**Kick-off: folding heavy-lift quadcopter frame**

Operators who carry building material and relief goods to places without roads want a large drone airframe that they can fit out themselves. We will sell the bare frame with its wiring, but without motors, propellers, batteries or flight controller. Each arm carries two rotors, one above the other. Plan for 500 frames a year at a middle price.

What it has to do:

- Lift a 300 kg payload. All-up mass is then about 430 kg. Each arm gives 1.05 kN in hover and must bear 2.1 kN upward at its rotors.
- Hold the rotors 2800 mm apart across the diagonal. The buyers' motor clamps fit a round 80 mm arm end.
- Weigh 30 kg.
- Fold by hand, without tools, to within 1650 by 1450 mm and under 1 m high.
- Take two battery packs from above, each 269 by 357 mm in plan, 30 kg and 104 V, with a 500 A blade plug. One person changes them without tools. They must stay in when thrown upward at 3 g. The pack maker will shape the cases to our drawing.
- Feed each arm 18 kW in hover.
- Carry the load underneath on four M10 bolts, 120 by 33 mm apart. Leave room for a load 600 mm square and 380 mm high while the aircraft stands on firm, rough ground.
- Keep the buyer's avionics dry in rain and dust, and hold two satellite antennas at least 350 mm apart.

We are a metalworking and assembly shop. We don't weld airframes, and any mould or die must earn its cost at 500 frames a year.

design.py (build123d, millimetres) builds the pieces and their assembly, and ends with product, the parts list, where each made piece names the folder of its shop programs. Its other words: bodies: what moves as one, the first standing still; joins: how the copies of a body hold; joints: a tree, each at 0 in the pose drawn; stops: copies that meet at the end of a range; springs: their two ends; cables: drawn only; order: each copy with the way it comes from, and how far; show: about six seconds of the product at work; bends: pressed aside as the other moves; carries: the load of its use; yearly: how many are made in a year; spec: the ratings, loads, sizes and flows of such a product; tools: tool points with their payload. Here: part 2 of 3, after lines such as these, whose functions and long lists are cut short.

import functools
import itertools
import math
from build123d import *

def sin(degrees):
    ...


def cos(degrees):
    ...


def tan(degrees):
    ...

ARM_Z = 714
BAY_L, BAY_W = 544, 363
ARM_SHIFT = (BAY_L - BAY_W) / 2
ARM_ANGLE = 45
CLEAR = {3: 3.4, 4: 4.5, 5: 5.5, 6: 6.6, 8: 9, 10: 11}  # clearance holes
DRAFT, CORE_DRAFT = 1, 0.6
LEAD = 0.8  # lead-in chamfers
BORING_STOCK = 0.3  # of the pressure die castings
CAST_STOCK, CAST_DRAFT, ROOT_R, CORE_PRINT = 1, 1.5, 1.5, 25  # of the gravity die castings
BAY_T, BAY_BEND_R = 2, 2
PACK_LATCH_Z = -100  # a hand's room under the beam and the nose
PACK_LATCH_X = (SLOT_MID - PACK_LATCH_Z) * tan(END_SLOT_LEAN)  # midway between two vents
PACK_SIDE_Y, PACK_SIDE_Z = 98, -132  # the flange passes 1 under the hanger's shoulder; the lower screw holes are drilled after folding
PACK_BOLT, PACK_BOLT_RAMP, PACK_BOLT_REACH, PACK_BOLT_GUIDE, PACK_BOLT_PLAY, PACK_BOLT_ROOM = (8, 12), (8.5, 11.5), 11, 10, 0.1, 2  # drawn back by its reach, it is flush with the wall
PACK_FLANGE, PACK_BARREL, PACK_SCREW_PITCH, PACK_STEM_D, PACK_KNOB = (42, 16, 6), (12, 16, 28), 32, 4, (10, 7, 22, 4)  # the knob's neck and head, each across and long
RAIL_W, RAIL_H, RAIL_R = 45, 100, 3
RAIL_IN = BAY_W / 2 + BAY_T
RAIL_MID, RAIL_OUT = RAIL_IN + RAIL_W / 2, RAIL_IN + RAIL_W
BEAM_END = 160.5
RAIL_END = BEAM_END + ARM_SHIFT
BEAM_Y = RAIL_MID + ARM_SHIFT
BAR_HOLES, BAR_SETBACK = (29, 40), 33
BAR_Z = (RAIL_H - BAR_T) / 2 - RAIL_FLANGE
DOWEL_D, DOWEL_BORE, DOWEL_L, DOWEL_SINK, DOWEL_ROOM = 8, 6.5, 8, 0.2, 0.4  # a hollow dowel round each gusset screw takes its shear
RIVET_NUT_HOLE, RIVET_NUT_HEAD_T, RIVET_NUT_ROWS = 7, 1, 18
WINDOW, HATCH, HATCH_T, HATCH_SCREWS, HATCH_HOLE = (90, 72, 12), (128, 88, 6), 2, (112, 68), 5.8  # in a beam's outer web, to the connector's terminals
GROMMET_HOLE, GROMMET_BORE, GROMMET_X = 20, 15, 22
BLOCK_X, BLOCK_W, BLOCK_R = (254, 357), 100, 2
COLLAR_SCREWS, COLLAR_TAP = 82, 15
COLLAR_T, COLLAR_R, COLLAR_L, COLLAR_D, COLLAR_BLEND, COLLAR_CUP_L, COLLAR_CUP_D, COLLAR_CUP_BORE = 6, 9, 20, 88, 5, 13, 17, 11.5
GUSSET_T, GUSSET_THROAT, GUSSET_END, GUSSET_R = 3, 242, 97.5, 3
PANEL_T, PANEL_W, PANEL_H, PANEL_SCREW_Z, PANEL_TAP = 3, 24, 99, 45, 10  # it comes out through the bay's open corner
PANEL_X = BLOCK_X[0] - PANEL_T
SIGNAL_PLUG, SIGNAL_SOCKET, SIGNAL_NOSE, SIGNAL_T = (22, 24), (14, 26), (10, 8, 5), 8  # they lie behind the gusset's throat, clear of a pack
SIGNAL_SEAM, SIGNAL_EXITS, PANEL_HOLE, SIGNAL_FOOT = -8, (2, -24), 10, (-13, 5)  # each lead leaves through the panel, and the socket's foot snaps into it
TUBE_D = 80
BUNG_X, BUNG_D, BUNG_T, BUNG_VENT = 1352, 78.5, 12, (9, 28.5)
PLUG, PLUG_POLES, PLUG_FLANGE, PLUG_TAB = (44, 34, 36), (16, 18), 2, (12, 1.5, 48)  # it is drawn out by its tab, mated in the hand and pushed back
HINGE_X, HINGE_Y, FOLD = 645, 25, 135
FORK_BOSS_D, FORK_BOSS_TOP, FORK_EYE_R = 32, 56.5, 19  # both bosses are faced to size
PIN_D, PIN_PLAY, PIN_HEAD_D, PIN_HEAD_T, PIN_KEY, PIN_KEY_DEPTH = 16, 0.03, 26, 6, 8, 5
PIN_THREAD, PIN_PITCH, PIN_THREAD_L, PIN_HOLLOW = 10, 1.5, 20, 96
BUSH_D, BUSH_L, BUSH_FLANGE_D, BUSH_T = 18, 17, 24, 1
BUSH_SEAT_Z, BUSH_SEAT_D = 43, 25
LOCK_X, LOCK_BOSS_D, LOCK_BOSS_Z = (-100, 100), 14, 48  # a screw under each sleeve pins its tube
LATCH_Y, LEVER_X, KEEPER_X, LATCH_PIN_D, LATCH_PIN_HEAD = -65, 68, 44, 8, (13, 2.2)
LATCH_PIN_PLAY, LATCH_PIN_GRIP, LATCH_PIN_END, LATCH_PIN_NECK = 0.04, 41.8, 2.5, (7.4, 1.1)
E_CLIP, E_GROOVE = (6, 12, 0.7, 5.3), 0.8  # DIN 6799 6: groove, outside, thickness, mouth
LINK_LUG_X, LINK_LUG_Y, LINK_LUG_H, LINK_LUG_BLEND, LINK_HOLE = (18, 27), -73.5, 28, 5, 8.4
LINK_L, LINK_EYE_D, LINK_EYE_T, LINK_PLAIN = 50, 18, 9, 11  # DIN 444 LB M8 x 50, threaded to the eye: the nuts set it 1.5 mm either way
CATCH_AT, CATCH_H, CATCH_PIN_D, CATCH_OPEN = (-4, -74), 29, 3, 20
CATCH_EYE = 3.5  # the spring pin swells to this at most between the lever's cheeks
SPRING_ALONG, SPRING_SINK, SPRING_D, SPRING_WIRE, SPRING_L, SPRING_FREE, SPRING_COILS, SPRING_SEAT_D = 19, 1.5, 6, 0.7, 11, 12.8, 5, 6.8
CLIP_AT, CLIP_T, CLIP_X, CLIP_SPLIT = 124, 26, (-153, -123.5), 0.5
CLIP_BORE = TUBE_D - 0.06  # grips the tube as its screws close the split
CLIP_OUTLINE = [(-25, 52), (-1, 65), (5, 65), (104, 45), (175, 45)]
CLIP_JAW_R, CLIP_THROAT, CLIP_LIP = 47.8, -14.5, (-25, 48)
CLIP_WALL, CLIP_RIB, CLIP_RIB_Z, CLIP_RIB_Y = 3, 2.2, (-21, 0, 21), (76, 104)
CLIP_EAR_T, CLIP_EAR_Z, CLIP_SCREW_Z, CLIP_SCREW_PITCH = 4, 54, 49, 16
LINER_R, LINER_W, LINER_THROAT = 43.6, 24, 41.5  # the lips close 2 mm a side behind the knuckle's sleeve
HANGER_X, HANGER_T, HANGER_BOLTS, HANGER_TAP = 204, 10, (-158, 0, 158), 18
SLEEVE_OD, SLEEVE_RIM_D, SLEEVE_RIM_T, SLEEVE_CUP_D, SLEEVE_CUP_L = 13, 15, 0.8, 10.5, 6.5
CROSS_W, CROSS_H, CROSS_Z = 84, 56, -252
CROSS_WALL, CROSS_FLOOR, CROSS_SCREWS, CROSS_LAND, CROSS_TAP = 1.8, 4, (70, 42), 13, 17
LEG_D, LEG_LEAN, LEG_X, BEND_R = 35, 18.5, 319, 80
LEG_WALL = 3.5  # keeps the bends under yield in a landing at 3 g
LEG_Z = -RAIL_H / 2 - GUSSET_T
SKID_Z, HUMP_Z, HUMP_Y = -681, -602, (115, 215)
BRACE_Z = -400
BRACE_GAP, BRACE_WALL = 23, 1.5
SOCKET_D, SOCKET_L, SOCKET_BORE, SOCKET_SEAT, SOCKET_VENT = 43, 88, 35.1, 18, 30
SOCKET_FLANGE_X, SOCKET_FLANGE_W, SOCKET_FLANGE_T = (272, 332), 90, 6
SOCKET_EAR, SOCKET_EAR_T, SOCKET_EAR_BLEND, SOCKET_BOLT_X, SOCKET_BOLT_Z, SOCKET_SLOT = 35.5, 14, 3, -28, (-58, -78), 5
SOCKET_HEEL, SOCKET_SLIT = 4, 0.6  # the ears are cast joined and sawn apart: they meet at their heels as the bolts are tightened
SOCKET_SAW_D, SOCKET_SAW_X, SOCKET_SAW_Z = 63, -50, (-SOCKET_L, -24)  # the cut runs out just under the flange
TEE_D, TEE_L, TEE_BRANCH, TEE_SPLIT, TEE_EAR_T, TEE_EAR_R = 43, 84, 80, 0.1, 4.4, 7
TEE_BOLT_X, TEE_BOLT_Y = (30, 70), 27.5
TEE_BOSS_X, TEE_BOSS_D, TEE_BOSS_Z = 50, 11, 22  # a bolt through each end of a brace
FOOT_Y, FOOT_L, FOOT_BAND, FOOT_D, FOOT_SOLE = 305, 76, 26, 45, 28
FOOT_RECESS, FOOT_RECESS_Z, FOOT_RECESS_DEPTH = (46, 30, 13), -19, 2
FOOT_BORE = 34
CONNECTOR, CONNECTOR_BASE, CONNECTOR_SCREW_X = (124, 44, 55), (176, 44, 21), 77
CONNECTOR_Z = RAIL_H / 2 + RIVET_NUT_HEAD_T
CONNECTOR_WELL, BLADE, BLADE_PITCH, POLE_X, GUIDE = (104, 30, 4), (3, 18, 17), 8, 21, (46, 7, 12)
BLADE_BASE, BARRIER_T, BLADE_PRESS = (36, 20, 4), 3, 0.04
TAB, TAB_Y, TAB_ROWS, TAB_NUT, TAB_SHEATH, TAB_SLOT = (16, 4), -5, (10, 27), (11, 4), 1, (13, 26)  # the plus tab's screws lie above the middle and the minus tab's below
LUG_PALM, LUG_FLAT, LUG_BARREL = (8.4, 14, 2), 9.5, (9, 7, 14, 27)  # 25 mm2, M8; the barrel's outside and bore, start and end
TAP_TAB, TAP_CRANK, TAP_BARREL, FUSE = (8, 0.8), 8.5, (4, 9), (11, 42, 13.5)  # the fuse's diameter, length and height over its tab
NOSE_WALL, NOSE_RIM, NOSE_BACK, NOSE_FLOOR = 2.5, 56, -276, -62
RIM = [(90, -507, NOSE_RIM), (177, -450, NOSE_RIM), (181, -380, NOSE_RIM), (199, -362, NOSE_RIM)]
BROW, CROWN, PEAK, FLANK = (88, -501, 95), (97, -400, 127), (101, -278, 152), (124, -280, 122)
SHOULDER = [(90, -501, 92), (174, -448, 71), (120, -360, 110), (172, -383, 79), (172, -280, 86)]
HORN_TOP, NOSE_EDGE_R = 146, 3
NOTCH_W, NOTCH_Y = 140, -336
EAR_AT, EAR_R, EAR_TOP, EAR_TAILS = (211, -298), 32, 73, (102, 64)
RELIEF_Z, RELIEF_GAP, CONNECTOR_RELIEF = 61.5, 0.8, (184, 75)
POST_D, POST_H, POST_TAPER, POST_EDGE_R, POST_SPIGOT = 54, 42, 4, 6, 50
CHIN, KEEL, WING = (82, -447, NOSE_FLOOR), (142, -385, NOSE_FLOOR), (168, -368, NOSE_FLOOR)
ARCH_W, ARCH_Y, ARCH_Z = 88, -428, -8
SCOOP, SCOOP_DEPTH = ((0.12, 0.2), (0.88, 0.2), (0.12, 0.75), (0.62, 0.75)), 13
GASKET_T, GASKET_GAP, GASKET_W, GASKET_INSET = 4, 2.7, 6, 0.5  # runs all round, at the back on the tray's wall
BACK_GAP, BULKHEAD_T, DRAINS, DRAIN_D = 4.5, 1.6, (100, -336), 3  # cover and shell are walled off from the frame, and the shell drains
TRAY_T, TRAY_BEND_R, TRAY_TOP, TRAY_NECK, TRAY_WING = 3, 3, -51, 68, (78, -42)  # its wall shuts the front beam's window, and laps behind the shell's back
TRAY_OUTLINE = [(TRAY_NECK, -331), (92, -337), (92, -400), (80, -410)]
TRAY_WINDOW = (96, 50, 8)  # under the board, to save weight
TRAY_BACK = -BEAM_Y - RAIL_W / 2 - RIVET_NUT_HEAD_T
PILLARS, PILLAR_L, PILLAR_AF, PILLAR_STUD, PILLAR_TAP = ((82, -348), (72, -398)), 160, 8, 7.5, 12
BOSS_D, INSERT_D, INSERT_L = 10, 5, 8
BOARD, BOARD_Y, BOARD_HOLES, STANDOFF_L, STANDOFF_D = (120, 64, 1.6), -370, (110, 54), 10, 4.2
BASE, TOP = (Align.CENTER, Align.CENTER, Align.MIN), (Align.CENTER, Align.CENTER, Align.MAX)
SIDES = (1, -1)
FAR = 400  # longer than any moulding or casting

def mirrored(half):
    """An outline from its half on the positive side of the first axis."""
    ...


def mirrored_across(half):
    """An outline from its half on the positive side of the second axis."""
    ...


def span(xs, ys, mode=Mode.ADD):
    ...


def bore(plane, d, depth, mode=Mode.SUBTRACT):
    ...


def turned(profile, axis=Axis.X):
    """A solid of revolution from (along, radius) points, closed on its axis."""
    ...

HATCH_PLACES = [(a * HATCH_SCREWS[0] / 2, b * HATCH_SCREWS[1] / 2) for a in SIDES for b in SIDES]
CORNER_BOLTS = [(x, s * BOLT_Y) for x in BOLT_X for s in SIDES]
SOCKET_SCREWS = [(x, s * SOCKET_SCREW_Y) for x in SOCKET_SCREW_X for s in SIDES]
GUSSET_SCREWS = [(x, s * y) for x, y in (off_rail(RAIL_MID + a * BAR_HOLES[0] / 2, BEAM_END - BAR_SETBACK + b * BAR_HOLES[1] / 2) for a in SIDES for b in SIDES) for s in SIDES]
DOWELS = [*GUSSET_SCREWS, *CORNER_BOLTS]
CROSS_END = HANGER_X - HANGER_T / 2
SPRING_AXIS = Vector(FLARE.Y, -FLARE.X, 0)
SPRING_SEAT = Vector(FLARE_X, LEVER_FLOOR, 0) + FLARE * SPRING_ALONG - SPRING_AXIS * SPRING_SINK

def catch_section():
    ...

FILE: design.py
def make_safety_catch():
    with BuildPart() as catch:
        extrude(catch_section(), amount=CATCH_H / 2, both=True)
        with Locations(CATCH_AT):
            Hole(CATCH_EYE / 2)
        bore(Plane(SPRING_SEAT, z_dir=SPRING_AXIS), SPRING_SEAT_D, SPRING_L)
    return catch.part


def make_catch_spring():
    with BuildPart() as spring:
        Cylinder(SPRING_D / 2, SPRING_L, align=BASE)
        Hole(SPRING_D / 2 - SPRING_WIRE)
    return spring.part


# The clip is drawn about its jaw, x along the folded tube and y toward the arm that carries it.
JAW = Pos(0, HINGE_Y) * Rot(0, 0, FOLD) * Pos(CLIP_AT, -HINGE_Y)
THROAT_Z = math.sqrt(CLIP_JAW_R**2 - CLIP_THROAT**2)
CLIP_SCREWS = [(sum(CLIP_X) / 2 + a * CLIP_SCREW_PITCH / 2, b * CLIP_SCREW_Z) for a in SIDES for b in SIDES]


def in_jaw(x, y):
    """A place in the hinge's coordinates, in the clip's."""
    place = (JAW.inverse() * Pos(x, y)).position
    return place.X, place.Y


def clip_elbow(x, face):
    """Where the collar's face at the hinge's x meets the jaw's face at the clip's x."""
    (ax, ay), (bx, by) = in_jaw(x, 0), in_jaw(x, 1)
    return face, ay + (by - ay) * (face - ax) / (bx - ax)


def clip_seat(d):
    with BuildPart() as seat:
        with Locations(JAW.inverse() * Pos(sum(CLIP_X) / 2, 0) * Rot(0, 90, 0)):
            Cylinder(d / 2, 120)
    return seat.part


def jaw_opening():
    half, flare = CLIP_T / 2, CLIP_T * tan(CORE_DRAFT)
    slope = (CLIP_LIP[1] - THROAT_Z) / (CLIP_THROAT - CLIP_LIP[0])
    with BuildPart() as opening:
        add(turned([(-half, CLIP_JAW_R), (half, CLIP_JAW_R + flare)]))
        with BuildSketch(Plane.YZ.offset(half)):
            Polygon(*mirrored_across([(CLIP_THROAT + 5, THROAT_Z - 5 * slope + flare), (CLIP_LIP[0] - 5, CLIP_LIP[1] + 5 * slope + flare)]), align=None)
        extrude(amount=-CLIP_T, taper=CORE_DRAFT)
    return opening.part


@functools.cache
def clip_moulding():
    half, (back, front) = CLIP_T / 2, CLIP_X
    deep = -in_jaw(front, CLIP_SPLIT)[0] + 2
    tip = CLIP_OUTLINE[0][0] - 5
    side = mirrored_across([(y, z + (deep - half) * tan(CORE_DRAFT)) for y, z in CLIP_OUTLINE])
    with BuildSketch() as cells:
        Polygon(*mirrored_across([(y, z - CLIP_WALL) for y, z in CLIP_OUTLINE]), align=None)
        Circle(CLIP_JAW_R + CLIP_WALL, mode=Mode.SUBTRACT)
        Polygon(*mirrored_across([(y, z + CLIP_WALL) for y, z in ((CLIP_THROAT, THROAT_Z), CLIP_LIP)]), align=None, mode=Mode.SUBTRACT)
        with Locations(*[(0, z) for z in CLIP_RIB_Z]):
            Rectangle(FAR, CLIP_RIB, mode=Mode.SUBTRACT)
        with Locations(*[(y, 0) for y in CLIP_RIB_Y]):
            Rectangle(CLIP_RIB, FAR, mode=Mode.SUBTRACT)
        fillet(cells.vertices(), 1.5)
    with BuildPart() as pockets:
        extrude(Plane.YZ.offset(half + 1) * cells.sketch, amount=-deep - half, taper=CORE_DRAFT)
        with BuildSketch():
            floor, inner = CLIP_WALL - half, front - CLIP_WALL
            Polygon((floor, tip), (half + 5, tip), (half + 5, 190), in_jaw(back - 30, CLIP_SPLIT + CLIP_EAR_T), in_jaw(inner, CLIP_SPLIT + CLIP_EAR_T), clip_elbow(inner, floor), align=None)
        extrude(amount=80, both=True, mode=Mode.INTERSECT)
        add(clip_seat(TUBE_D + 2 * CLIP_WALL), mode=Mode.SUBTRACT)
    with BuildPart() as ears:
        with BuildSketch():
            Polygon(*[in_jaw(x, y) for x, y in ((back, CLIP_SPLIT), (front, CLIP_SPLIT), (front, CLIP_SPLIT + CLIP_EAR_T), (back, CLIP_SPLIT + CLIP_EAR_T))], align=None)
        extrude(amount=CLIP_EAR_Z + 1, both=True)
        with BuildSketch(Plane.YZ.offset(-deep)):
            span((100, 180), (-CLIP_EAR_Z, CLIP_EAR_Z))
        extrude(amount=deep, taper=CORE_DRAFT, mode=Mode.INTERSECT)
    with BuildPart() as clip:
        with BuildSketch():
            Polygon((-half, tip), (half, tip), clip_elbow(back, half), in_jaw(back, CLIP_SPLIT), in_jaw(front, CLIP_SPLIT), clip_elbow(front, -half), align=None)
        extrude(amount=80, both=True)
        with BuildSketch(Plane.YZ.offset(-deep)):
            Polygon(*side, align=None)
        extrude(amount=deep + CLIP_T, taper=CORE_DRAFT, mode=Mode.INTERSECT)
        add(ears.part)
        add(jaw_opening(), mode=Mode.SUBTRACT)
        add(clip_seat(CLIP_BORE), mode=Mode.SUBTRACT)
        add(pockets.part, mode=Mode.SUBTRACT)
    return clip.part


def make_stowage_clip():
    with BuildPart() as clip:
        add(clip_moulding())
        for x, z in CLIP_SCREWS:
            bore(JAW.inverse() * Pos(x, 0, z) * Rot(-90, 0, 0), CLEAR[4], CLIP_SPLIT + CLIP_EAR_T + 0.1)
    return clip.part


def make_clip_liner():
    r = CLIP_JAW_R
    lip = -math.sqrt(LINER_R**2 - LINER_THROAT**2)
    with BuildPart() as liner:
        add(jaw_opening())
        with BuildSketch(Plane.YZ):
            span((CLIP_LIP[0] + 2, 2 * r), (-2 * r, 2 * r))
            Circle(LINER_R, mode=Mode.SUBTRACT)
            Polygon(*mirrored_across([(lip, LINER_THROAT), (CLIP_LIP[0], CLIP_LIP[1] - 2)]), align=None, mode=Mode.SUBTRACT)
        extrude(amount=LINER_W / 2, both=True, mode=Mode.INTERSECT)
    return liner.part


def make_clip_strap():
    width, r = CLIP_X[1] - CLIP_X[0], CLIP_BORE / 2
    with BuildPart() as strap:
        with BuildSketch(Plane.YZ):
            Circle(r + CLIP_EAR_T)
            span((-CLIP_EAR_Z - 1, CLIP_EAR_Z + 1), (CLIP_SPLIT, CLIP_SPLIT + CLIP_EAR_T))
            Circle(r, mode=Mode.SUBTRACT)
        extrude(amount=width, both=True)
        with BuildSketch(Plane.XY.offset(CLIP_SPLIT)):
            RectangleRounded(width, 2 * CLIP_EAR_Z, 3)
        extrude(amount=TUBE_D * 0.6, taper=DRAFT, mode=Mode.INTERSECT)
        with GridLocations(CLIP_SCREW_PITCH, 2 * CLIP_SCREW_Z, 2, 2):
            Hole(CLEAR[4] / 2)
    return strap.part


# ---------------------------------------------------------------- landing gear

# The socket is drawn with z up along its leg.
LEG = Pos(LEG_X, 0, LEG_Z) * Rot(0, -LEG_LEAN, 0)
SOCKET_FACE = Plane(Rot(0, LEG_LEAN, 0))


def socket_casting():
    top, r = 20, SOCKET_BORE / 2 - BORING_STOCK
    x0, x1 = ((x - LEG_X) * cos(LEG_LEAN) for x in SOCKET_FLANGE_X)
    down = Plane((0, 0, top), (1, 0, 0), (0, 0, -1))
    with BuildPart() as slot:
        with BuildSketch(Plane.XY.offset(-SOCKET_L)):
            RectangleRounded(SOCKET_EAR - SOCKET_HEEL, SOCKET_SLOT, ROOT_R, align=(Align.MAX, Align.CENTER))
        extrude(amount=SOCKET_L + top, taper=CORE_DRAFT)
        split(bisect_by=SOCKET_FACE.offset(-SOCKET_FLANGE_T), keep=Keep.BOTTOM)
    with BuildPart() as socket:
        with BuildSketch(down):
            with Locations(((x0 + x1) / 2 - 1, 0)):
                RectangleRounded(x1 - x0, SOCKET_FLANGE_W, 7)
        extrude(amount=2 * top, taper=DRAFT)
        split(bisect_by=SOCKET_FACE.offset(-SOCKET_FLANGE_T))
        with BuildSketch(down) as barrel:
            Circle(SOCKET_D / 2)
            with Locations((-SOCKET_EAR / 2 - 0.5, 0)):
                RectangleRounded(SOCKET_EAR + 1, SOCKET_EAR_T + 2 * (top + SOCKET_L) * tan(CORE_DRAFT), 3)
            fillet(barrel.vertices().filter_by_position(Axis.X, -SOCKET_D / 2, 0), SOCKET_EAR_BLEND)
        extrude(amount=top + SOCKET_L, taper=CORE_DRAFT)
        split(bisect_by=SOCKET_FACE, keep=Keep.BOTTOM)
        core = [(-SOCKET_L, r + LEAD), (LEAD - SOCKET_L, r), (-SOCKET_SEAT, r - (SOCKET_L - SOCKET_SEAT) * tan(CORE_DRAFT)), (-SOCKET_SEAT, SOCKET_VENT / 2 + 0.5), (top, SOCKET_VENT / 2 - 0.5)]
        add(turned(core, Axis.Z), mode=Mode.SUBTRACT)
        add(slot.part, mode=Mode.SUBTRACT)
    return socket.part


def make_leg_socket():
    with BuildPart() as socket:
        add(socket_casting())
        bore(Plane.XY.offset(-SOCKET_L), SOCKET_BORE, SOCKET_L - SOCKET_SEAT)
        for x, y in SOCKET_SCREWS:
            bore(SOCKET_FACE.location * Pos(x - LEG_X, y, -SOCKET_FLANGE_T - 1), CLEAR[6], SOCKET_FLANGE_T + 2)
        with Locations(*[Plane((SOCKET_BOLT_X, 0, z), z_dir=(0, 1, 0)) for z in SOCKET_BOLT_Z]):
            Hole(CLEAR[6] / 2)
        with BuildSketch(Plane.XZ):
            with Locations((SOCKET_SAW_X, sum(SOCKET_SAW_Z) / 2)):
                SlotCenterToCenter(SOCKET_SAW_Z[1] - SOCKET_SAW_Z[0], SOCKET_SAW_D, rotation=90)
        extrude(amount=SOCKET_SLIT / 2, both=True, mode=Mode.SUBTRACT)
    return socket.part


def on_leg(z):
    """The point at height z on the axis of the rear leg on the +x side."""
    out = (LEG_X + (LEG_Z - z) * tan(LEG_LEAN)) * cos(ARM_ANGLE)
    return Vector(out, out + ARM_SHIFT, z)


def skid_path():
    """The corners of a skid's centre line, from leg top to leg top; all lie in one plane."""
    at = lambda y, z: Vector(on_leg(z).X, y, z)
    half = [on_leg(LEG_Z - SOCKET_SEAT * cos(LEG_LEAN)), on_leg(SKID_Z), at(HUMP_Y[1], SKID_Z), at(HUMP_Y[0], HUMP_Z)]
    return [*half, *[Vector(p.X, -p.Y, p.Z) for p in reversed(half)]]


def make_skid():
    corners = skid_path()
    with BuildPart() as skid:
        with BuildLine():
            FilletPolyline(*corners, radius=BEND_R)
        with BuildSketch(Plane(corners[0], z_dir=corners[1] - corners[0])):
            Circle(LEG_D / 2)
            Circle(LEG_D / 2 - LEG_WALL, mode=Mode.SUBTRACT)
        sweep()
    return skid.part


BRACE_END = on_leg(BRACE_Z).X - BRACE_GAP
BRACE_HOLE_X = on_leg(BRACE_Z).X - TEE_BOSS_X
BRACE_HOLE_WAY = Vector(1, 0, 0).cross(on_leg(0) - on_leg(BRACE_Z)).normalized()


def make_brace():
    with BuildPart() as brace:
        with BuildSketch(Plane.YZ):
            Circle(LEG_D / 2)
            Circle(LEG_D / 2 - BRACE_WALL, mode=Mode.SUBTRACT)
        extrude(amount=BRACE_END, both=True)
        with Locations(*[Plane((s * BRACE_HOLE_X, 0, 0), z_dir=BRACE_HOLE_WAY) for s in SIDES]):
            Hole(CLEAR[5] / 2)
    return brace.part


# A tee is drawn with its brace along +x and its split in the xy plane; the leg rises at TEE_ANGLE.
TEE_ANGLE = math.degrees(math.acos(sin(LEG_LEAN) * cos(ARM_ANGLE)))
TEE_BOLTS = [(x, s * TEE_BOLT_Y) for s in SIDES for x in (TEE_BOLT_X[0] + s * TEE_BOLT_Y / tan(TEE_ANGLE), TEE_BOLT_X[1])]


def tee_grooves(d, leg, branch):
    with BuildPart() as tubes:
        with Locations(Plane((0, 0, 0), (0, 0, -1), (cos(TEE_ANGLE), sin(TEE_ANGLE), 0))):
            Cylinder(d / 2, leg)
        bore(Plane((0, 0, 0), (0, 0, -1), (1, 0, 0)), d - 0.1 * (d > LEG_D), branch, Mode.ADD)
    return tubes.part


def make_tee_left():
    with BuildPart() as tee:
        add(tee_grooves(TEE_D, TEE_L + 4, TEE_BRANCH + 4))
        with BuildSketch(Plane.XY.offset(TEE_SPLIT)):
            Rectangle(TEE_L, TEE_D + 4, rotation=TEE_ANGLE)
            span((0, TEE_BRANCH), (-TEE_D / 2 - 2, TEE_D / 2 + 2))
        extrude(amount=TEE_D, taper=DRAFT, mode=Mode.INTERSECT)
        with BuildSketch(Plane.XY.offset(TEE_SPLIT)):
            with Locations(((TEE_BOLT_X[1] + TEE_EAR_R) / 2, 0)):
                RectangleRounded(TEE_BOLT_X[1] + TEE_EAR_R, 2 * (TEE_BOLT_Y + TEE_EAR_R), TEE_EAR_R)
        extrude(amount=TEE_EAR_T, taper=2 * DRAFT)
        with BuildSketch(Plane.XY.offset(LEG_D / 2)):
            with Locations((TEE_BOSS_X, 0)):
                Circle(TEE_BOSS_D / 2)
        extrude(amount=TEE_BOSS_Z - LEG_D / 2, taper=3 * DRAFT)
        add(tee_grooves(LEG_D, FAR, FAR), mode=Mode.SUBTRACT)
        with Locations(*TEE_BOLTS, (TEE_BOSS_X, 0)):
            Hole(CLEAR[5] / 2)
    return tee.part


def make_tee_right():
    with BuildPart() as tee:
        add(make_tee_left())
        mirror(about=Plane.XY, mode=Mode.REPLACE)
    return tee.part


def make_foot():
    sole, r = -SKID_Z - ARM_Z, FOOT_D / 2
    with BuildPart() as foot:
        with BuildSketch(Plane.YZ) as section:
            with BuildLine():
                arc = CenterArc((0, 0), r, -15, 210)
                Polyline(arc @ 1, (-FOOT_SOLE / 2, sole), (FOOT_SOLE / 2, sole), arc @ 0)
            make_face()
            fillet(section.vertices().group_by(Axis.Y)[0], 4)
            Circle(FOOT_BORE / 2, mode=Mode.SUBTRACT)
        extrude(amount=FOOT_L / 2, both=True)
        with BuildSketch(Plane.XZ):
            Polygon(*mirrored([(FOOT_L / 2 - 2, sole - 1), (FOOT_L / 2, -8), (FOOT_BAND / 2, 12), (FOOT_BAND / 2 - 1, r + 1)]), align=None)
        extrude(amount=FOOT_D, both=True, mode=Mode.INTERSECT)
        low, high, tall = FOOT_RECESS
        for s in SIDES:
            top, bottom = Vector(0, s * r * cos(15), -r * sin(15)), Vector(0, s * FOOT_SOLE / 2, sole)
            up = (top - bottom).normalized()
            with BuildSketch(Plane(bottom + up * (FOOT_RECESS_Z - sole) / up.Z, (-s, 0, 0), Vector(-s, 0, 0).cross(up))) as recess:
                Polygon(*mirrored([(low / 2, -tall / 2), (high / 2, tall / 2)]), align=None)
                fillet(recess.vertices(), 3)
            extrude(amount=-FOOT_RECESS_DEPTH, taper=30, mode=Mode.SUBTRACT)
    return foot.part


# ---------------------------------------------------------------- nose


def opposite(point):
    return -point[0], point[1], point[2]


def level(z):
    return (0, 0, z), (1, 0, z), (0, 1, z)


def across(y, z, lean):
    """A facet square to y through (y, z), which leans toward +y as it rises."""
    return (0, y, z), (1, y, z), (0, y + sin(lean), z + cos(lean))

def faceted(facets, inside, inset=0, both=True):
    """The convex body round the point inside whose facets pass through three points each, on both sides of x = 0."""
    with BuildPart() as body:
        with Locations(inside):
            Box(2 * FAR, 2 * FAR, 2 * FAR)
        for facet in facets:
            a, b, c = map(Vector, facet)
            normal = (b - a).cross(c - a).normalized()
            normal *= -math.copysign(1, normal.dot(Vector(inside) - a))
            for s in SIDES if both and abs(normal.X) > 1e-6 else (1,):
                point, way = Vector(s * a.X, a.Y, a.Z), Vector(s * normal.X, normal.Y, normal.Z)
                split(bisect_by=Plane(point - way * inset, z_dir=way), keep=Keep.BOTTOM)
    return body.part


def ridges(body, wanted):
    """The wanted edges of a faceted body at which its facets break outward."""
    def breaks(edge):
        a, b = [face for face in body.faces() if any(edge.is_same(e) for e in face.edges())]
        across_edge = edge.center() + (a.normal_at() - b.normal_at()).normalized()
        return a.normal_at().get_angle(b.normal_at()) > 1 and not body.is_inside(across_edge)

    return body.edges().filter_by(wanted).filter_by(breaks)


def frame_front(gap=RELIEF_GAP, side_gap=RELIEF_GAP):
    """The outline that the front beam and its corner blocks show to the nose, with room to spare."""
    y = -RAIL_OUT - ARM_SHIFT - gap
    x = -y - ARM_SHIFT - (BLOCK_W / 2 + side_gap) / cos(ARM_ANGLE)
    return mirrored([(x, y), (x + 110, y - 110), (x + 110, y + 110)])


@functools.cache
def cover_body(inset):
    """The outside of the cover, or with the wall as inset the room inside; both run on below the rim."""
    hull = [
        (BROW, opposite(BROW), CROWN),
        (CROWN, opposite(CROWN), PEAK),
        (RIM[0], opposite(RIM[0]), BROW),
        (RIM[0], RIM[1], BROW),
        across(NOSE_BACK, NOSE_RIM, -DRAFT),
        level(NOSE_RIM - 10),
        level(HORN_TOP),
    ]
    spine = [(BROW, PEAK, FLANK)]
    shoulders = [SHOULDER[:3], SHOULDER[2:], (RIM[1], RIM[2], SHOULDER[3])]
    notch = [across(NOTCH_Y, NOSE_RIM, -DRAFT), ((NOTCH_W / 2 - 2, 0, NOSE_RIM), (NOTCH_W / 2 - 2, 1, NOSE_RIM), (NOTCH_W / 2, 0, PEAK[2])), level(NOSE_RIM + NOSE_WALL)]
    with BuildPart() as ear:
        with BuildSketch(Plane.XY.offset(EAR_TOP - inset)):
            with BuildLine():
                arc = CenterArc(EAR_AT, EAR_R - inset, -45, 150)
                Polyline(arc @ 1, arc @ 1 + (arc % 1) * EAR_TAILS[1], arc @ 0 - (arc % 0) * EAR_TAILS[0], arc @ 0)
            make_face()
        extrude(amount=NOSE_RIM - 10 - EAR_TOP + inset, taper=-3 * DRAFT)
        fillet(ear.edges().group_by(Axis.Z)[-1].sort_by(Axis.X)[1:], NOSE_EDGE_R - inset / 2)
        mirror(about=Plane.YZ)
    with BuildPart() as body:
        add(faceted(hull + spine, (0, -380, 70), inset))
        add(faceted(hull + shoulders, (0, -380, 70), inset))
        if not inset:
            fillet(ridges(body.part, lambda e: e.center().Z > NOSE_RIM - 9), NOSE_EDGE_R)
        add(ear.part)
        add(faceted(notch, (0, -300, 100), -inset), mode=Mode.SUBTRACT)
    return body.part


def cover_reliefs():
    """What the cover's rim leaves free for the frame, its screws and the connector's foot."""
    with BuildPart() as reliefs:
        with BuildSketch(Plane.XY.offset(NOSE_RIM - 2)):
            Polygon(*frame_front(), align=None)
        extrude(amount=RELIEF_Z - NOSE_RIM + 2, taper=3 * DRAFT)
        with BuildSketch(Plane.XY.offset(NOSE_RIM - 2)):
            with Locations((0, -BEAM_Y + 10)):
                Rectangle(CONNECTOR_RELIEF[0], RAIL_W + 24)
        extrude(amount=CONNECTOR_RELIEF[1] - NOSE_RIM + 2, taper=3 * DRAFT)
    return reliefs.part


PILLAR_PLACES = [(s * x, y) for x, y in PILLARS for s in SIDES]
PILLAR_TOP = TRAY_TOP + PILLAR_L


def make_nose_cover():
    with BuildPart() as bulkhead:
        with BuildSketch(Plane.XY.offset(NOSE_RIM - 1)):
            middle = GASKET_INSET + RELIEF_GAP + GASKET_W / 2
            for off, mode in ((BULKHEAD_T / 2, Mode.ADD), (-BULKHEAD_T / 2, Mode.SUBTRACT)):
                Polygon(*frame_front(middle + off, middle + off), align=None, mode=mode)
            span((-FAR, FAR), (-BEAM_Y, 0), Mode.SUBTRACT)
            span((-EAR_AT[0] - 5, EAR_AT[0] + 5), (-FAR, 0), Mode.INTERSECT)
        extrude(amount=HORN_TOP - NOSE_RIM, dir=(0, 0, 1), taper=-0.5)
    with BuildPart() as room:
        add(cover_body(NOSE_WALL))
        add(bulkhead.part, mode=Mode.SUBTRACT)
        with Locations(*[(x, y, PILLAR_TOP) for x, y in PILLAR_PLACES]):
            add(turned([(0, BOSS_D / 2 - 0.5), (50, BOSS_D / 2 + 0.2)], Axis.Z), mode=Mode.SUBTRACT)
    with BuildPart() as holes:
        with Locations(*[(x, y, PILLAR_TOP) for x, y in PILLAR_PLACES]):
            add(turned([(0, INSERT_D / 2), (INSERT_L + 1, INSERT_D / 2), (50, INSERT_D / 2 - 0.6)], Axis.Z))
        add(cover_body(NOSE_WALL), mode=Mode.INTERSECT)
    with BuildPart() as cover:
        add(cover_body(0))
        split(bisect_by=Plane.XY.offset(NOSE_RIM))
        add(room.part, mode=Mode.SUBTRACT)
        add(holes.part, mode=Mode.SUBTRACT)
        add(cover_reliefs(), mode=Mode.SUBTRACT)
        for s in SIDES:
            bore(Plane((s * EAR_AT[0], EAR_AT[1], EAR_TOP - NOSE_WALL)), POST_SPIGOT + 0.2, NOSE_WALL)
    return cover.part


def post_room():
    with BuildPart() as room:
        with BuildSketch(Plane.XY.offset(-NOSE_WALL)):
            Circle(POST_SPIGOT / 2 - 1.4)
        extrude(amount=POST_H, taper=POST_TAPER - 1.5)
        fillet(room.edges().sort_by(Axis.Z)[-1], POST_EDGE_R - 2)
    return room.part


def make_antenna_post():
    with BuildPart() as post:
        with BuildSketch():
            Circle(POST_D / 2)
        extrude(amount=POST_H, taper=POST_TAPER)
        fillet(post.edges().sort_by(Axis.Z)[-1], POST_EDGE_R)
        Cylinder(POST_D / 2, NOSE_WALL / 2, align=BASE)
        Cylinder(POST_SPIGOT / 2, NOSE_WALL, align=TOP)
        add(post_room(), mode=Mode.SUBTRACT)
    return post.part


SHELL_RIM = NOSE_RIM - GASKET_GAP
LIP = [(x, y, SHELL_RIM) for x, y, _ in RIM]


@functools.cache
def shell_body(inset):
    """The outside of the lower shell, or the room inside; both run on above the rim."""
    corner, out = ((x, y, SHELL_RIM) for x, y in frame_front(BACK_GAP)[:2])
    lean = (SHELL_RIM - NOSE_FLOOR) * tan(DRAFT)
    ends = [level(NOSE_FLOOR), level(NOSE_RIM + 10), across(corner[1], SHELL_RIM, CORE_DRAFT), (corner, out, (corner[0], corner[1] - lean, NOSE_FLOOR))]
    tub = [(LIP[0], opposite(LIP[0]), CHIN), (LIP[0], LIP[1], CHIN), (LIP[1], LIP[2], KEEL)]
    wing = [(LIP[2], LIP[3], WING), across(-408, 0, 0), ((225, 0, 0), (225, 1, 0), (230, 0, NOSE_RIM))]
    arch = [level(ARCH_Z), across(ARCH_Y, ARCH_Z, -8), ((ARCH_W / 2, 0, ARCH_Z), (ARCH_W / 2, 1, ARCH_Z), (ARCH_W / 2 + 8, 0, NOSE_FLOOR))]
    along, down = Vector(LIP[1]) - Vector(LIP[0]), Vector(CHIN) - Vector(LIP[0])
    a, b, c, d = (Vector(LIP[0]) + along * s + down * t for s, t in SCOOP)
    inward, along = Vector(-along.Y, along.X, 0).normalized() * SCOOP_DEPTH, along.normalized() * SCOOP_DEPTH
    deep_a, deep_b = a + inward + along * 0.7, b + inward - along * 1.3
    scoop = faceted([(a, b, deep_a), (deep_a, deep_b, c), (a, deep_a, c), (b, deep_b, d), level(NOSE_FLOOR - 10), (a - inward, b - inward, a - inward + Vector(0, 0, -1))], tuple((a + b + c + d) / 4), -inset, both=False)
    with BuildPart() as body:
        add(faceted(ends + tub, (0, -380, 0), inset))
        add(faceted(ends + wing, (0, -360, 0), inset))
        if not inset:
            fillet(ridges(body.part, lambda e: e.center().Z < NOSE_RIM + 9 and e.center().Y < LIP[3][1] - 3), NOSE_EDGE_R)
        add(faceted(arch, (0, -470, -40), -inset), mode=Mode.SUBTRACT)
        add(scoop, mode=Mode.SUBTRACT)
        add(scoop.mirror(Plane.YZ), mode=Mode.SUBTRACT)
    return body.part


def make_nose_shell():
    sill = TRAY_TOP - TRAY_T - 1
    with BuildPart() as shell:
        add(shell_body(0))
        split(bisect_by=Plane.XY.offset(SHELL_RIM), keep=Keep.BOTTOM)
        add(shell_body(NOSE_WALL), mode=Mode.SUBTRACT)
        with BuildSketch(Plane.XZ.offset(-TRAY_BACK)):  # the tray passes here
            Polygon(*mirrored([(TRAY_NECK + 1, sill), (TRAY_NECK + 3, NOSE_RIM)]), align=None)
        extrude(amount=BACK_GAP + 2 * NOSE_WALL, dir=(0, -1, 0), mode=Mode.SUBTRACT)
        with Locations(*PILLAR_PLACES):
            add(turned([(NOSE_FLOOR + 1, BOSS_D / 2), (TRAY_TOP - TRAY_T, BOSS_D / 2 - 0.3)], Axis.Z))
            Hole(CLEAR[4] / 2)
        with Locations(*[(s * DRAINS[0], DRAINS[1]) for s in SIDES]):
            Hole(DRAIN_D / 2)
    return shell.part


def make_nose_gasket():
    with BuildPart() as gasket:
        with BuildSketch():
            Polygon(*mirrored([*[(x, y) for x, y, _ in RIM], frame_front()[0]]), align=None)
            offset(amount=-GASKET_INSET, kind=Kind.INTERSECTION)
            offset(amount=-GASKET_W, kind=Kind.INTERSECTION, mode=Mode.SUBTRACT)
        extrude(amount=GASKET_T)
    return gasket.part


TRAY_BEND = (TRAY_BACK - TRAY_T - TRAY_BEND_R, TRAY_TOP + TRAY_BEND_R)  # the bend's axis, y and z


def tray_floor():
    with BuildSketch() as floor:
        Polygon(*mirrored([(TRAY_NECK, TRAY_BEND[0]), *TRAY_OUTLINE]), align=None)
        fillet(floor.vertices().filter_by(lambda v: abs(v.X) > TRAY_NECK), 4)
        with Locations(*PILLAR_PLACES):
            Circle(CLEAR[4] / 2, mode=Mode.SUBTRACT)
        with Locations((0, BOARD_Y)):
            RectangleRounded(*TRAY_WINDOW, mode=Mode.SUBTRACT)
    return floor.sketch


def tray_wall():
    with BuildSketch() as wall:
        Polygon(*mirrored([(TRAY_NECK, TRAY_BEND[1]), (TRAY_NECK, TRAY_WING[1]), TRAY_WING, (TRAY_WING[0], SHELL_RIM)]), align=None)
        fillet(wall.vertices().filter_by(lambda v: v.Y > TRAY_BEND[1] + 1), 2)
        with Locations(*HATCH_PLACES):
            Circle(HATCH_HOLE / 2, mode=Mode.SUBTRACT)
        with GridLocations(2 * GROMMET_X, 0, 2, 1):
            Circle(GROMMET_HOLE / 2, mode=Mode.SUBTRACT)
    return wall.sketch


BOARD_SCREWS = [(a * BOARD_HOLES[0] / 2, BOARD_Y + b * BOARD_HOLES[1] / 2) for a in SIDES for b in SIDES]


def make_avionics_tray():
    with BuildPart() as tray:
        extrude(Plane.XY.offset(TRAY_TOP) * tray_floor(), amount=TRAY_T, dir=(0, 0, -1))
        extrude(Plane.XZ.offset(-TRAY_BACK) * tray_wall(), amount=TRAY_T, dir=(0, -1, 0))
        with BuildSketch(Plane.YZ):
            with Locations(TRAY_BEND):
                Circle(TRAY_BEND_R + TRAY_T)
                Circle(TRAY_BEND_R, mode=Mode.SUBTRACT)
                Rectangle(FAR, FAR, align=(Align.MIN, Align.MAX), mode=Mode.INTERSECT)
        extrude(amount=TRAY_NECK, both=True)
        with Locations(*BOARD_SCREWS):
            Hole(STANDOFF_D / 2)
    return tray.part


PILLAR_RELIEF = (3, 1.5)


def make_nose_pillar():
    with BuildPart() as pillar:
        with BuildSketch():
            RegularPolygon(PILLAR_AF / 2, 6, major_radius=False)
        extrude(amount=PILLAR_L)
        with Locations((0, 0, PILLAR_L)):
            add(turned([(0, PILLAR_RELIEF[0] / 2), (PILLAR_RELIEF[1], PILLAR_RELIEF[0] / 2), (PILLAR_RELIEF[1], 2), (PILLAR_STUD - 0.5, 2), (PILLAR_STUD, 1.5)], Axis.Z))
        bore(Plane.XY, 4, PILLAR_TAP)
    return pillar.part


def make_hub_board():
    with BuildPart() as board:
        with BuildSketch():
            Rectangle(*BOARD[:2])
            with GridLocations(*BOARD_HOLES, 2, 2):
                Circle(3.2 / 2, mode=Mode.SUBTRACT)
        extrude(amount=BOARD[2])
    return board.part


# ---------------------------------------------------------------- bought parts

CAP_HEADS = {4: (7, 4, 3), 5: (8.5, 5, 4), 6: (10, 6, 5)}  # ISO 4762: head diameter, height, key
BUTTON_HEADS = {3: (5.7, 1.65, 2), 4: (7.6, 2.2, 2.5), 5: (9.5, 2.75, 3), 6: (10.5, 3.3, 4), 8: (14, 4.4, 5), 10: (17.5, 5.5, 6)}  # ISO 7380
NUTS = {4: (7, 3.2, 5), 5: (8, 4.7, 6.2), 6: (10, 5.2, 7), 8: (13, 6.8, 9.2)}
THIN_NUT_T = 4  # ISO 4035, M8
WASHERS = {5: (5.3, 10, 1), 6: (6.4, 12, 1.6), 8: (8.4, 16, 1.6), 10: (10.5, 30, 2.5)}  # ISO 7089; M10 ISO 7093
GUSSET_SCREW_L, TERMINAL_SCREW_L = 18, 16


def screw(d, length, head, key):
    with BuildPart() as part:
        add(turned([(-length, 0.38 * d), (0.12 * d - length, d / 2), (0, d / 2), *head], Axis.Z))
        with BuildSketch(Plane.XY.offset(head[-1][0])):
            RegularPolygon(key / 2, 6, major_radius=False)
        extrude(amount=-0.55 * head[-1][0], mode=Mode.SUBTRACT)
    return part.part


def make_cap_screw(d, length):
    across_head, high, key = CAP_HEADS[d]
    return screw(d, length, [(0, across_head / 2), (0.9 * high, across_head / 2), (high, 0.45 * across_head)], key)


def make_button_screw(d, length):
    across_head, high, key = BUTTON_HEADS[d]
    return screw(d, length, [(0, across_head / 2), (0.15 * high, across_head / 2), (0.65 * high, 0.39 * across_head), (high, 0.24 * across_head)], key)


def with_washer(plain, d):
    """A screw with its captive washer, whose underside is the origin."""
    _, outside, thick = WASHERS[d]
    with BuildPart() as sems:
        with Locations((0, 0, thick)):
            add(plain)
        Cylinder(outside / 2, thick, align=BASE)
    return sems.part


def make_gusset_screw():
    return with_washer(make_cap_screw(6, GUSSET_SCREW_L), 6)


def make_terminal_screw():
    return with_washer(make_button_screw(8, TERMINAL_SCREW_L), 8)


def make_nut(d, plain=0):
    """A nylon-insert nut, or a plain one of that height."""
    flats, hexagon, high = NUTS[d]
    with BuildPart() as nut:
        with BuildSketch():
            RegularPolygon(flats / 2, 6, major_radius=False)
        extrude(amount=plain or hexagon)
        if not plain:
            add(turned([(hexagon, 0.47 * flats), (high, 0.4 * flats)], Axis.Z))
        Hole(d / 2)
    return nut.part


def make_ring(inside, outside, high):
    with BuildPart() as ring:
        Cylinder(outside / 2, high, align=BASE)
        Hole(inside / 2)
    return ring.part


def make_spring_pin(d, inside, length):
    tip, lead = (d + inside) / 4, min(0.2 * d, LEAD)
    with BuildPart() as pin:
        add(turned([(0, tip), (lead, d / 2), (length - lead, d / 2), (length, tip)], Axis.Z))
        Hole(inside / 2)
        Box(0.12 * d, d, length, align=(Align.CENTER, Align.MAX, Align.MIN), mode=Mode.SUBTRACT)
    return pin.part


def make_e_clip():
    groove, outside, thick, mouth = E_CLIP
    with BuildPart() as clip:
        add(make_ring(groove, outside, thick))
        Box(outside, mouth, thick, align=(Align.MIN, Align.CENTER, Align.MIN), mode=Mode.SUBTRACT)
    return clip.part


def make_insert():
    with BuildPart() as insert:
        Cylinder(INSERT_D / 2, INSERT_L, align=TOP)
        Hole(4 / 2)
    return insert.part


def make_rivet_nut():
    with BuildPart() as nut:
        add(turned([(-12, 3.05), (-11.6, 3.45), (0, 3.45), (0, 5), (RIVET_NUT_HEAD_T, 5)], Axis.Z))
        with Locations((0, 0, RIVET_NUT_HEAD_T)):
            CounterBoreHole(5 / 2, 5.6 / 2, 7.5)
    return nut.part


def make_hinge_bush():
    with BuildPart() as bush:
        add(turned([(BUSH_T - BUSH_L, BUSH_D / 2 - 0.2), (BUSH_T - BUSH_L + 0.6, BUSH_D / 2), (0, BUSH_D / 2), (0, BUSH_FLANGE_D / 2), (BUSH_T, BUSH_FLANGE_D / 2)], Axis.Z))
        Hole(PIN_D / 2)
    return bush.part


def make_latch_link():
    with BuildPart() as link:
        Cylinder(LINK_EYE_D / 2, LINK_EYE_T)
        add(turned([(-LINK_L, 3.4), (0.6 - LINK_L, 4), (-LATCH_PIN_D / 2, 4)]))
        Hole(LATCH_PIN_D / 2)
    return link.part


def make_grommet():
    """A nylon snap bush: a head, a rounded bore and six barbed fingers."""
    r, deep = GROMMET_HOLE / 2 - 0.05, TRAY_T + 5
    with BuildPart() as grommet:
        add(turned([(-deep, r - 0.6), (-TRAY_T - 0.6, r + 0.45), (-TRAY_T, r), (0, r), (0, r + 2), (1.6, r + 1.5)], Axis.Z))
        add(turned([(-deep, r - 1.4), (-1, r - 1.4), (0, GROMMET_BORE / 2), (0.8, GROMMET_BORE / 2), (1.6, GROMMET_BORE / 2 + 0.8)], Axis.Z), mode=Mode.SUBTRACT)
        with Locations((0, 0, -1)):
            with PolarLocations(r, 6):
                Box(r / 2, 2, deep, align=TOP, mode=Mode.SUBTRACT)
    return grommet.part


PACK_SCREW_Z = [s * PACK_SCREW_PITCH / 2 for s in SIDES]


def make_pack_latch():
    """The latch's housing; its spring and rest notch lie at the barrel's end."""
    (high, wide, thick), length = PACK_FLANGE, PACK_BARREL[2]
    with BuildPart() as housing:
        with BuildSketch(Plane.YZ):
            SlotOverall(high, wide, rotation=90)
        extrude(amount=thick)
        with BuildSketch(Plane.YZ):
            RectangleRounded(*PACK_BARREL[:2], 2)
        extrude(amount=length)
        with BuildSketch(Plane.YZ):
            Rectangle(*[size + PACK_BOLT_PLAY for size in PACK_BOLT])
        extrude(amount=PACK_BOLT_GUIDE + PACK_BOLT_REACH, mode=Mode.SUBTRACT)
        bore(Plane.YZ, PACK_STEM_D + PACK_BOLT_PLAY, length)
        for z in PACK_SCREW_Z:
            bore(Plane((0, 0, z), z_dir=(1, 0, 0)), 4, thick)
    return housing.part


def make_pack_bolt():
    """Bevelled on top, so that a pack pushes it aside on its way down, and flat underneath."""
    neck_d, neck_l, head_d, head_l = PACK_KNOB
    tip, top, seat = -BAY_T - PACK_BOLT_REACH, PACK_BOLT[1] / 2, PACK_BARREL[2]
    with BuildPart() as bolt:
        with BuildSketch(Plane.XZ):
            Polygon((tip, -top), (PACK_BOLT_GUIDE, -top), (PACK_BOLT_GUIDE, top), (tip + PACK_BOLT_RAMP[0], top), (tip, top - PACK_BOLT_RAMP[1]), align=None)
        extrude(amount=PACK_BOLT[0] / 2, both=True)
        bore(Plane.YZ.offset(PACK_BOLT_GUIDE), PACK_STEM_D, seat - PACK_BOLT_GUIDE, Mode.ADD)
        bore(Plane.YZ.offset(seat), neck_d, neck_l, Mode.ADD)
        bore(Plane.YZ.offset(seat + neck_l), head_d, head_l, Mode.ADD)
        fillet(bolt.edges().filter_by(GeomType.CIRCLE).group_by(SortBy.RADIUS)[-1], head_l / 3)
    return bolt.part


WELL_FLOOR = CONNECTOR[2] - CONNECTOR_WELL[2]
TAB_TOP, TAB_LAND = WELL_FLOOR - BLADE_BASE[2], TAB[0] / 2 + 1
PLUS, MINUS = SIDES


def on_tab(pole, row, lift=0, turn=0):
    """A terminal screw's place on a connector, lift in front of the tab's face."""
    return Pos(-pole * POLE_X, TAB_Y + lift, pole * row - CONNECTOR_Z) * Rot(-90, 0, turn)


def make_connector_housing():
    with BuildPart() as housing:
        for (length, width, high), r in ((CONNECTOR_BASE, 6), (CONNECTOR, 2)):
            with BuildSketch():
                RectangleRounded(length, width, r)
            extrude(amount=high)
        with BuildSketch(Plane.XY.offset(CONNECTOR[2])):
            RectangleRounded(*CONNECTOR_WELL[:2], 3)
        extrude(amount=-CONNECTOR_WELL[2], mode=Mode.SUBTRACT)
        with Locations((0, 0, WELL_FLOOR)):
            Box(BARRIER_T, BLADE_BASE[1] + 4, BLADE[2], align=BASE)
            with GridLocations(2 * POLE_X, 0, 2, 1):
                Box(BLADE_BASE[0] - BLADE_PRESS, BLADE_BASE[1] - BLADE_PRESS, BLADE_BASE[2], align=TOP, mode=Mode.SUBTRACT)
            with GridLocations(2 * GUIDE[0], 0, 2, 1):  # for the pack's guide pins
                Cylinder(GUIDE[1] / 2, GUIDE[2], align=TOP, mode=Mode.SUBTRACT)
        with Locations((0, 0, CONNECTOR_BASE[2])):
            with GridLocations(2 * CONNECTOR_SCREW_X, RIVET_NUT_ROWS, 2, 2):
                CounterBoreHole(CLEAR[5] / 2, 5, CONNECTOR_BASE[2] - 7)
        for pole in SIDES:  # each tab is sheathed down to its screws
            end = max(pole * row for row in TAB_ROWS) + TAB_LAND - CONNECTOR_Z
            with Locations((-pole * POLE_X, TAB_Y - TAB[1] / 2, end)):
                Box(TAB[0] + 2 * TAB_SHEATH, TAB[1] + 2 * TAB_SHEATH, -end, align=BASE)
                Box(TAB[0] - BLADE_PRESS, TAB[1] - BLADE_PRESS, TAB_TOP - end, align=BASE, mode=Mode.SUBTRACT)
    return housing.part


def make_connector_blades():
    with BuildPart() as blades:
        Box(*BLADE_BASE, align=TOP)
        with GridLocations(BLADE_PITCH, 0, 5, 1):
            Box(*BLADE, align=BASE)
        chamfer(blades.edges().group_by(Axis.Z)[-1], LEAD)
    return blades.part


def make_terminal(pole):
    """The connector's copper tab under one pole's blades, with a pressed-in nut behind each of its two screws."""
    end = min(pole * row for row in TAB_ROWS) - TAB_LAND - CONNECTOR_Z
    with BuildPart() as terminal:
        with Locations((-pole * POLE_X, TAB_Y - TAB[1] / 2, end)):
            Box(*TAB, TAB_TOP - end, align=BASE)
        with Locations(*[on_tab(pole, row) for row in TAB_ROWS]):
            Cylinder(TAB_NUT[0] / 2, TAB[1] + TAB_NUT[1], align=TOP)
            Cylinder(8 / 2, TAB[1] + TAB_NUT[1], align=TOP, mode=Mode.SUBTRACT)
    return terminal.part


def make_cable_lug():
    (hole, wide, thick), (outside, inside, start, end) = LUG_PALM, LUG_BARREL
    with BuildPart() as lug:
        with BuildSketch(Plane((LUG_FLAT, 0, thick / 2), (0, 1, 0), (1, 0, 0))):
            Rectangle(wide, thick)
        with BuildSketch(Plane((start, 0, outside / 2), (0, 1, 0), (1, 0, 0))):
            Circle(outside / 2)
        loft()
        with BuildSketch():
            Circle(wide / 2)
            span((0, LUG_FLAT), (-wide / 2, wide / 2))
            Circle(hole / 2, mode=Mode.SUBTRACT)
        extrude(amount=thick)
        bore(Plane((start, 0, outside / 2), z_dir=(1, 0, 0)), outside, end - start, Mode.ADD)
        bore(Plane((start, 0, outside / 2), z_dir=(1, 0, 0)), inside, end - start)
    return lug.part


def cranked_tab(wide, high):
    r, thick = TAP_TAB
    with BuildPart() as tab:
        with BuildSketch():
            Circle(r)
            span((0, TAP_CRANK), (-wide / 2, wide / 2))
            Circle(LUG_PALM[0] / 2, mode=Mode.SUBTRACT)
        extrude(amount=thick)
        with Locations((TAP_CRANK + thick / 2, 0)):
            Box(thick, wide, high, align=BASE)
    return tab.part


def make_tap_fuse():
    d, length, high = FUSE
    with BuildPart() as fuse:
        add(cranked_tab(TAP_TAB[0], high))
        bore(Plane((TAP_CRANK, 0, high), z_dir=(1, 0, 0)), d, length, Mode.ADD)
    return fuse.part


def make_tap_lug():
    d, high = TAP_BARREL
    with BuildPart() as lug:
        add(cranked_tab(d - 1, high / 2))
        with Locations((TAP_CRANK + d / 2, 0, high)):
            Cylinder(d / 2, 2 * high / 3, align=TOP)
            Cylinder(d / 4, high / 2, align=TOP, mode=Mode.SUBTRACT)
    return lug.part


def signal_nose(play):
    """The plug's nose with its catch, or with play the room for it."""
    wide, long, thick = SIGNAL_NOSE
    with BuildPart() as nose:
        with Locations((-SIGNAL_T / 2, 0, SIGNAL_SEAM)):
            Box(thick + play, wide + play, long + play, align=TOP)
        with Locations((-SIGNAL_T / 2, 0, SIGNAL_SEAM - long / 2)):
            Box(thick / 2 + play, wide + 1 + play, 2 + play)
    return nose.part


def make_signal_plug():
    with BuildPart() as plug:
        with BuildSketch(Plane.YZ):
            with Locations((0, SIGNAL_SEAM)):
                RectangleRounded(*SIGNAL_PLUG, 3, align=(Align.CENTER, Align.MIN))
        extrude(amount=-SIGNAL_T)
        add(signal_nose(0))
    return plug.part


def make_signal_socket():
    z, r = SIGNAL_FOOT[0], SIGNAL_FOOT[1] / 2 - 0.05
    with BuildPart() as socket:
        with BuildSketch(Plane.YZ):
            with Locations((0, SIGNAL_SEAM)):
                RectangleRounded(*SIGNAL_SOCKET, 2, align=(Align.CENTER, Align.MAX))
        extrude(amount=-SIGNAL_T)
        add(signal_nose(0.1), mode=Mode.SUBTRACT)
        with Locations((0, 0, z)):  # a split foot with a barb
            add(turned([(0, r), (PANEL_T, r), (PANEL_T, r + 0.45), (PANEL_T + 2.5, r - 0.7)]))
            Box(2 * PANEL_T, 2, 3 * r, align=(Align.MIN, Align.CENTER, Align.CENTER), mode=Mode.SUBTRACT)
        bore(Plane((0, 0, SIGNAL_EXITS[1]), z_dir=(1, 0, 0)), PANEL_HOLE - 0.2, PANEL_T, Mode.ADD)
        bore(Plane((0, 0, SIGNAL_EXITS[1]), z_dir=(1, 0, 0)), PANEL_HOLE - 4, PANEL_T)
    return socket.part


def make_motor_plug():
    length, wide, high = PLUG
    with BuildPart() as plug:
        with BuildSketch():
            RectangleRounded(wide, high, 3)
        extrude(amount=length)
        for s in SIDES:  # the bung sits between these flanges
            with BuildSketch(Plane.XY.offset((length + s * BUNG_T) / 2)):
                RectangleRounded(wide + 2 * PLUG_FLANGE, high + 2 * PLUG_FLANGE, 3 + PLUG_FLANGE)
            extrude(amount=s * PLUG_FLANGE)
        with Locations((0, 0, length)):
            with GridLocations(*PLUG_POLES, 2, 2):
                Hole(4, 14)
            with Locations((1, 0)):  # the signal pins, which key it
                Box(10, 4, 20, mode=Mode.SUBTRACT)
            with Locations((0, (high - PLUG_TAB[1]) / 2)):
                Box(*PLUG_TAB, align=BASE)
    return plug.part


# ---------------------------------------------------------------- where each copy stands

FRAME = Pos(0, 0, ARM_Z)
ARMS = [FRAME * Pos(0, s * ARM_SHIFT) * Rot(0, 0, ARM_ANGLE + 90 * k) for k, s in enumerate((1, 1, -1, -1))]
HINGES = [arm * Pos(HINGE_X, 0) for arm in ARMS]
FLANKS = [FRAME, FRAME * Rot(0, 0, 180)]  # the +x side and the -x side; also the rear and the front
RAILS = [flank * Pos(RAIL_MID, 0) for flank in FLANKS]
BEAMS = [flank * Pos(0, BEAM_Y) * Rot(0, 0, 90) for flank in FLANKS]
CONNECTORS = [flank * Pos(0, BEAM_Y, CONNECTOR_Z) for flank in FLANKS]
PACK_LATCHES = [  # two on the end walls, then four on the side walls
    *[flank * Pos(PACK_LATCH_X, BAY_L / 2 + BAY_T, PACK_LATCH_Z) * Rot(0, 0, 90) for flank in FLANKS],
    *[flank * Pos(RAIL_IN, s * PACK_SIDE_Y, PACK_SIDE_Z) for flank in FLANKS for s in SIDES],
]
BARS = [member * Pos(0, s * (end - BAR_SETBACK)) * Rot(90 - 90 * up, 0, 0) * Pos(0, 0, BAR_Z) for members, end in ((RAILS, RAIL_END), (BEAMS, BEAM_END)) for member in members for s in SIDES for up in SIDES]
DOWN, TO_X, FROM_X, TO_Y, FROM_Y = Rot(180, 0, 0), Rot(0, 90, 0), Rot(0, -90, 0), Rot(-90, 0, 0), Rot(90, 0, 0)  # where they turn a part's z
UPRIGHT = Plane.YZ.location
SKIN_Z = RAIL_H / 2 + GUSSET_T
WINDOWS = [beam * Pos(RAIL_W / 2, 0) * UPRIGHT for beam in BEAMS]


def tee_place(sx, sy):
    corner = on_leg(BRACE_Z)
    up = on_leg(0) - corner
    brace, up = Vector(-sx, 0, 0), Vector(sx * up.X, sy * up.Y, up.Z)
    return FRAME * Plane((sx * corner.X, sy * corner.Y, BRACE_Z), brace, brace.cross(up)).location


def ear_face(z):
    return SOCKET_EAR_T / 2 + (z + 5 + SOCKET_L) * tan(CORE_DRAFT)


TEES = [tee_place(sx, sy) for sx, sy in ((1, 1), (-1, 1), (-1, -1), (1, -1))]
TEE_FACE = TEE_SPLIT + TEE_EAR_T
STRAP_FACE = CLIP_SPLIT + CLIP_EAR_T
BOARD_Z = TRAY_TOP - TRAY_T + STANDOFF_L
CONNECTOR_SCREWS = [Pos(a * CONNECTOR_SCREW_X, b * RIVET_NUT_ROWS / 2) for a in SIDES for b in SIDES]
TAP_ROWS = {PLUS: TAB_ROWS[1], MINUS: TAB_ROWS[0]}
LUG_STACK = 2 * LUG_PALM[2]
CLIP_Z = -LATCH_PIN_GRIP - (E_GROOVE + E_CLIP[2]) / 2  # under a latch pin's head


def each(parents, *places):
    return [parent * place for parent in parents for place in places]


def lug_place(pole, row, way):
    """The lug whose lead leaves toward that end of the beam; the one that passes the other pole lies on top."""
    return on_tab(pole, row, LUG_PALM[2] * (way == pole), 90 - 90 * way)


def on_gussets(holes, height=0):
    return each(ARMS, *[side * Pos(x, y, SKIN_Z + height) for side in (Pos(), DOWN) for x, y in holes])


def on_tees(up, holes, face):
    """Places on the upper (1) or lower (-1) half of each tee."""
    halves = [(tee, 1) if up * Plane(tee).z_dir.Z > 0 else (tee * DOWN, -1) for tee in TEES]
    return [half * Pos(x, s * y, face) for half, s in halves for x, y in holes]


AT = {
    "Side rail": RAILS,
    "End beam": BEAMS,
    "Nut bar": BARS,
    "Bar screw": each(BARS, Pos(RAIL_W / 2, 0) * TO_X),
    "Bay screw": each(BARS, Pos(-RAIL_W / 2 - BAY_T, 0) * FROM_X),
    "Corner block": ARMS,
    "Gusset": each(ARMS, Pos(0, 0, RAIL_H / 2), Pos(0, 0, -SKIN_Z)),
    "Gusset dowel": on_gussets(DOWELS, -DOWEL_SINK - DOWEL_L),
    "Gusset screw": on_gussets(GUSSET_SCREWS),
    "Corner bolt": on_gussets(CORNER_BOLTS),

    "Terminal panel": each(ARMS, Pos(PANEL_X, 0) * UPRIGHT),
    "Panel screw": each(ARMS, *[Pos(PANEL_X, 0, s * PANEL_SCREW_Z) * FROM_X for s in SIDES]),
    "Signal socket": each(ARMS, Pos(PANEL_X, 0)),
    "Signal plug": each(ARMS, Pos(PANEL_X, 0)),
    "Battery bay": [FRAME],
    "Pack latch": PACK_LATCHES,
    "Pack bolt": PACK_LATCHES,
    "Pack latch screw": each(PACK_LATCHES, *[Pos(-BAY_T, 0, z) * FROM_X for z in PACK_SCREW_Z]),
    "Connector seal": each(CONNECTORS, Pos(0, 0, -RIVET_NUT_HEAD_T)),
    "Connector housing": CONNECTORS,
    "Connector blades": each(CONNECTORS, *[Pos(s * POLE_X, 0, WELL_FLOOR) for s in SIDES]),
    "Plus terminal": CONNECTORS,
    "Minus terminal": CONNECTORS,
    "Connector screw": each(each(CONNECTORS, Pos(0, 0, 7)), *CONNECTOR_SCREWS),
    "Cable lug": each(CONNECTORS, *[lug_place(pole, row, way * pole) for way in (-1, 1) for pole in SIDES for row in TAB_ROWS]),
    "Tap fuse": each(CONNECTORS, on_tab(PLUS, TAP_ROWS[PLUS], LUG_STACK)),
    "Tap lug": each(CONNECTORS, on_tab(MINUS, TAP_ROWS[MINUS], LUG_STACK, -90)),
    "Terminal screw": each(CONNECTORS, *[on_tab(pole, row, LUG_STACK + TAP_TAB[1] * (row == TAP_ROWS[pole])) for pole in SIDES for row in TAB_ROWS]),
    "Rivet nut": [place for connector, window in zip(CONNECTORS, WINDOWS) for place in (*each([connector * Pos(0, 0, -RIVET_NUT_HEAD_T)], *CONNECTOR_SCREWS), *[window * Pos(*at) for at in HATCH_PLACES])],
    "Hatch seal": WINDOWS,
    "Beam hatch": [WINDOWS[0] * Pos(0, 0, RIVET_NUT_HEAD_T)],
    "Hatch screw": [WINDOWS[0] * Pos(*at, RIVET_NUT_HEAD_T + HATCH_T) for at in HATCH_PLACES],
    "Hanger": each(FLANKS, Pos(CROSS_END, 0) * UPRIGHT),
    "Hanger sleeve": each(FLANKS, *[Pos(HANGER_X, y, RAIL_H / 2) for y in HANGER_BOLTS]),
    "Hanger bolt": each(FLANKS, *[Pos(HANGER_X, y, RAIL_H / 2 + SLEEVE_RIM_T - SLEEVE_CUP_L) for y in HANGER_BOLTS]),
    "Payload beam": [FRAME * Pos(0, 0, CROSS_Z)],
    "Beam screw": each(FLANKS, *[Pos(CROSS_END + HANGER_T, a * CROSS_SCREWS[0] / 2, CROSS_Z + b * CROSS_SCREWS[1] / 2) * TO_X for a in SIDES for b in SIDES]),
    "Root collar": each(ARMS, Pos(BLOCK_X[1], 0)),
    "Collar screw": each(ARMS, *[Pos(BLOCK_X[1] + COLLAR_T, a * COLLAR_SCREWS / 2, b * COLLAR_SCREWS / 2) * TO_X for a in SIDES for b in SIDES]),
    "Inner tube": ARMS,
    "Outer tube": ARMS,
    "Fork": HINGES,
    "Knuckle": HINGES,
    "Tube screw": each(HINGES, *[Pos(x, 0, -LOCK_BOSS_Z) * DOWN for x in LOCK_X]),
    "Hinge bush": each(HINGES, Pos(0, HINGE_Y, BUSH_SEAT_Z), Pos(0, HINGE_Y, -BUSH_SEAT_Z) * DOWN),
    "Hinge pin": each(HINGES, Pos(0, HINGE_Y, FORK_BOSS_TOP)),
    "Hinge washer": each(HINGES, Pos(0, HINGE_Y, -FORK_BOSS_TOP) * DOWN),
    "Hinge screw": each(HINGES, Pos(0, HINGE_Y, -FORK_BOSS_TOP - WASHERS[PIN_THREAD][2]) * DOWN),
    "Latch link": each(HINGES, Pos(KEEPER_X, LATCH_Y)),
    "Link nut": each(HINGES, Pos(LINK_LUG_X[0], LATCH_Y) * FROM_X),
    "Link jam nut": each(HINGES, Pos(LINK_LUG_X[1], LATCH_Y) * TO_X),
    "Keeper pin": each(HINGES, Pos(KEEPER_X, LATCH_Y, LATCH_PIN_GRIP / 2)),
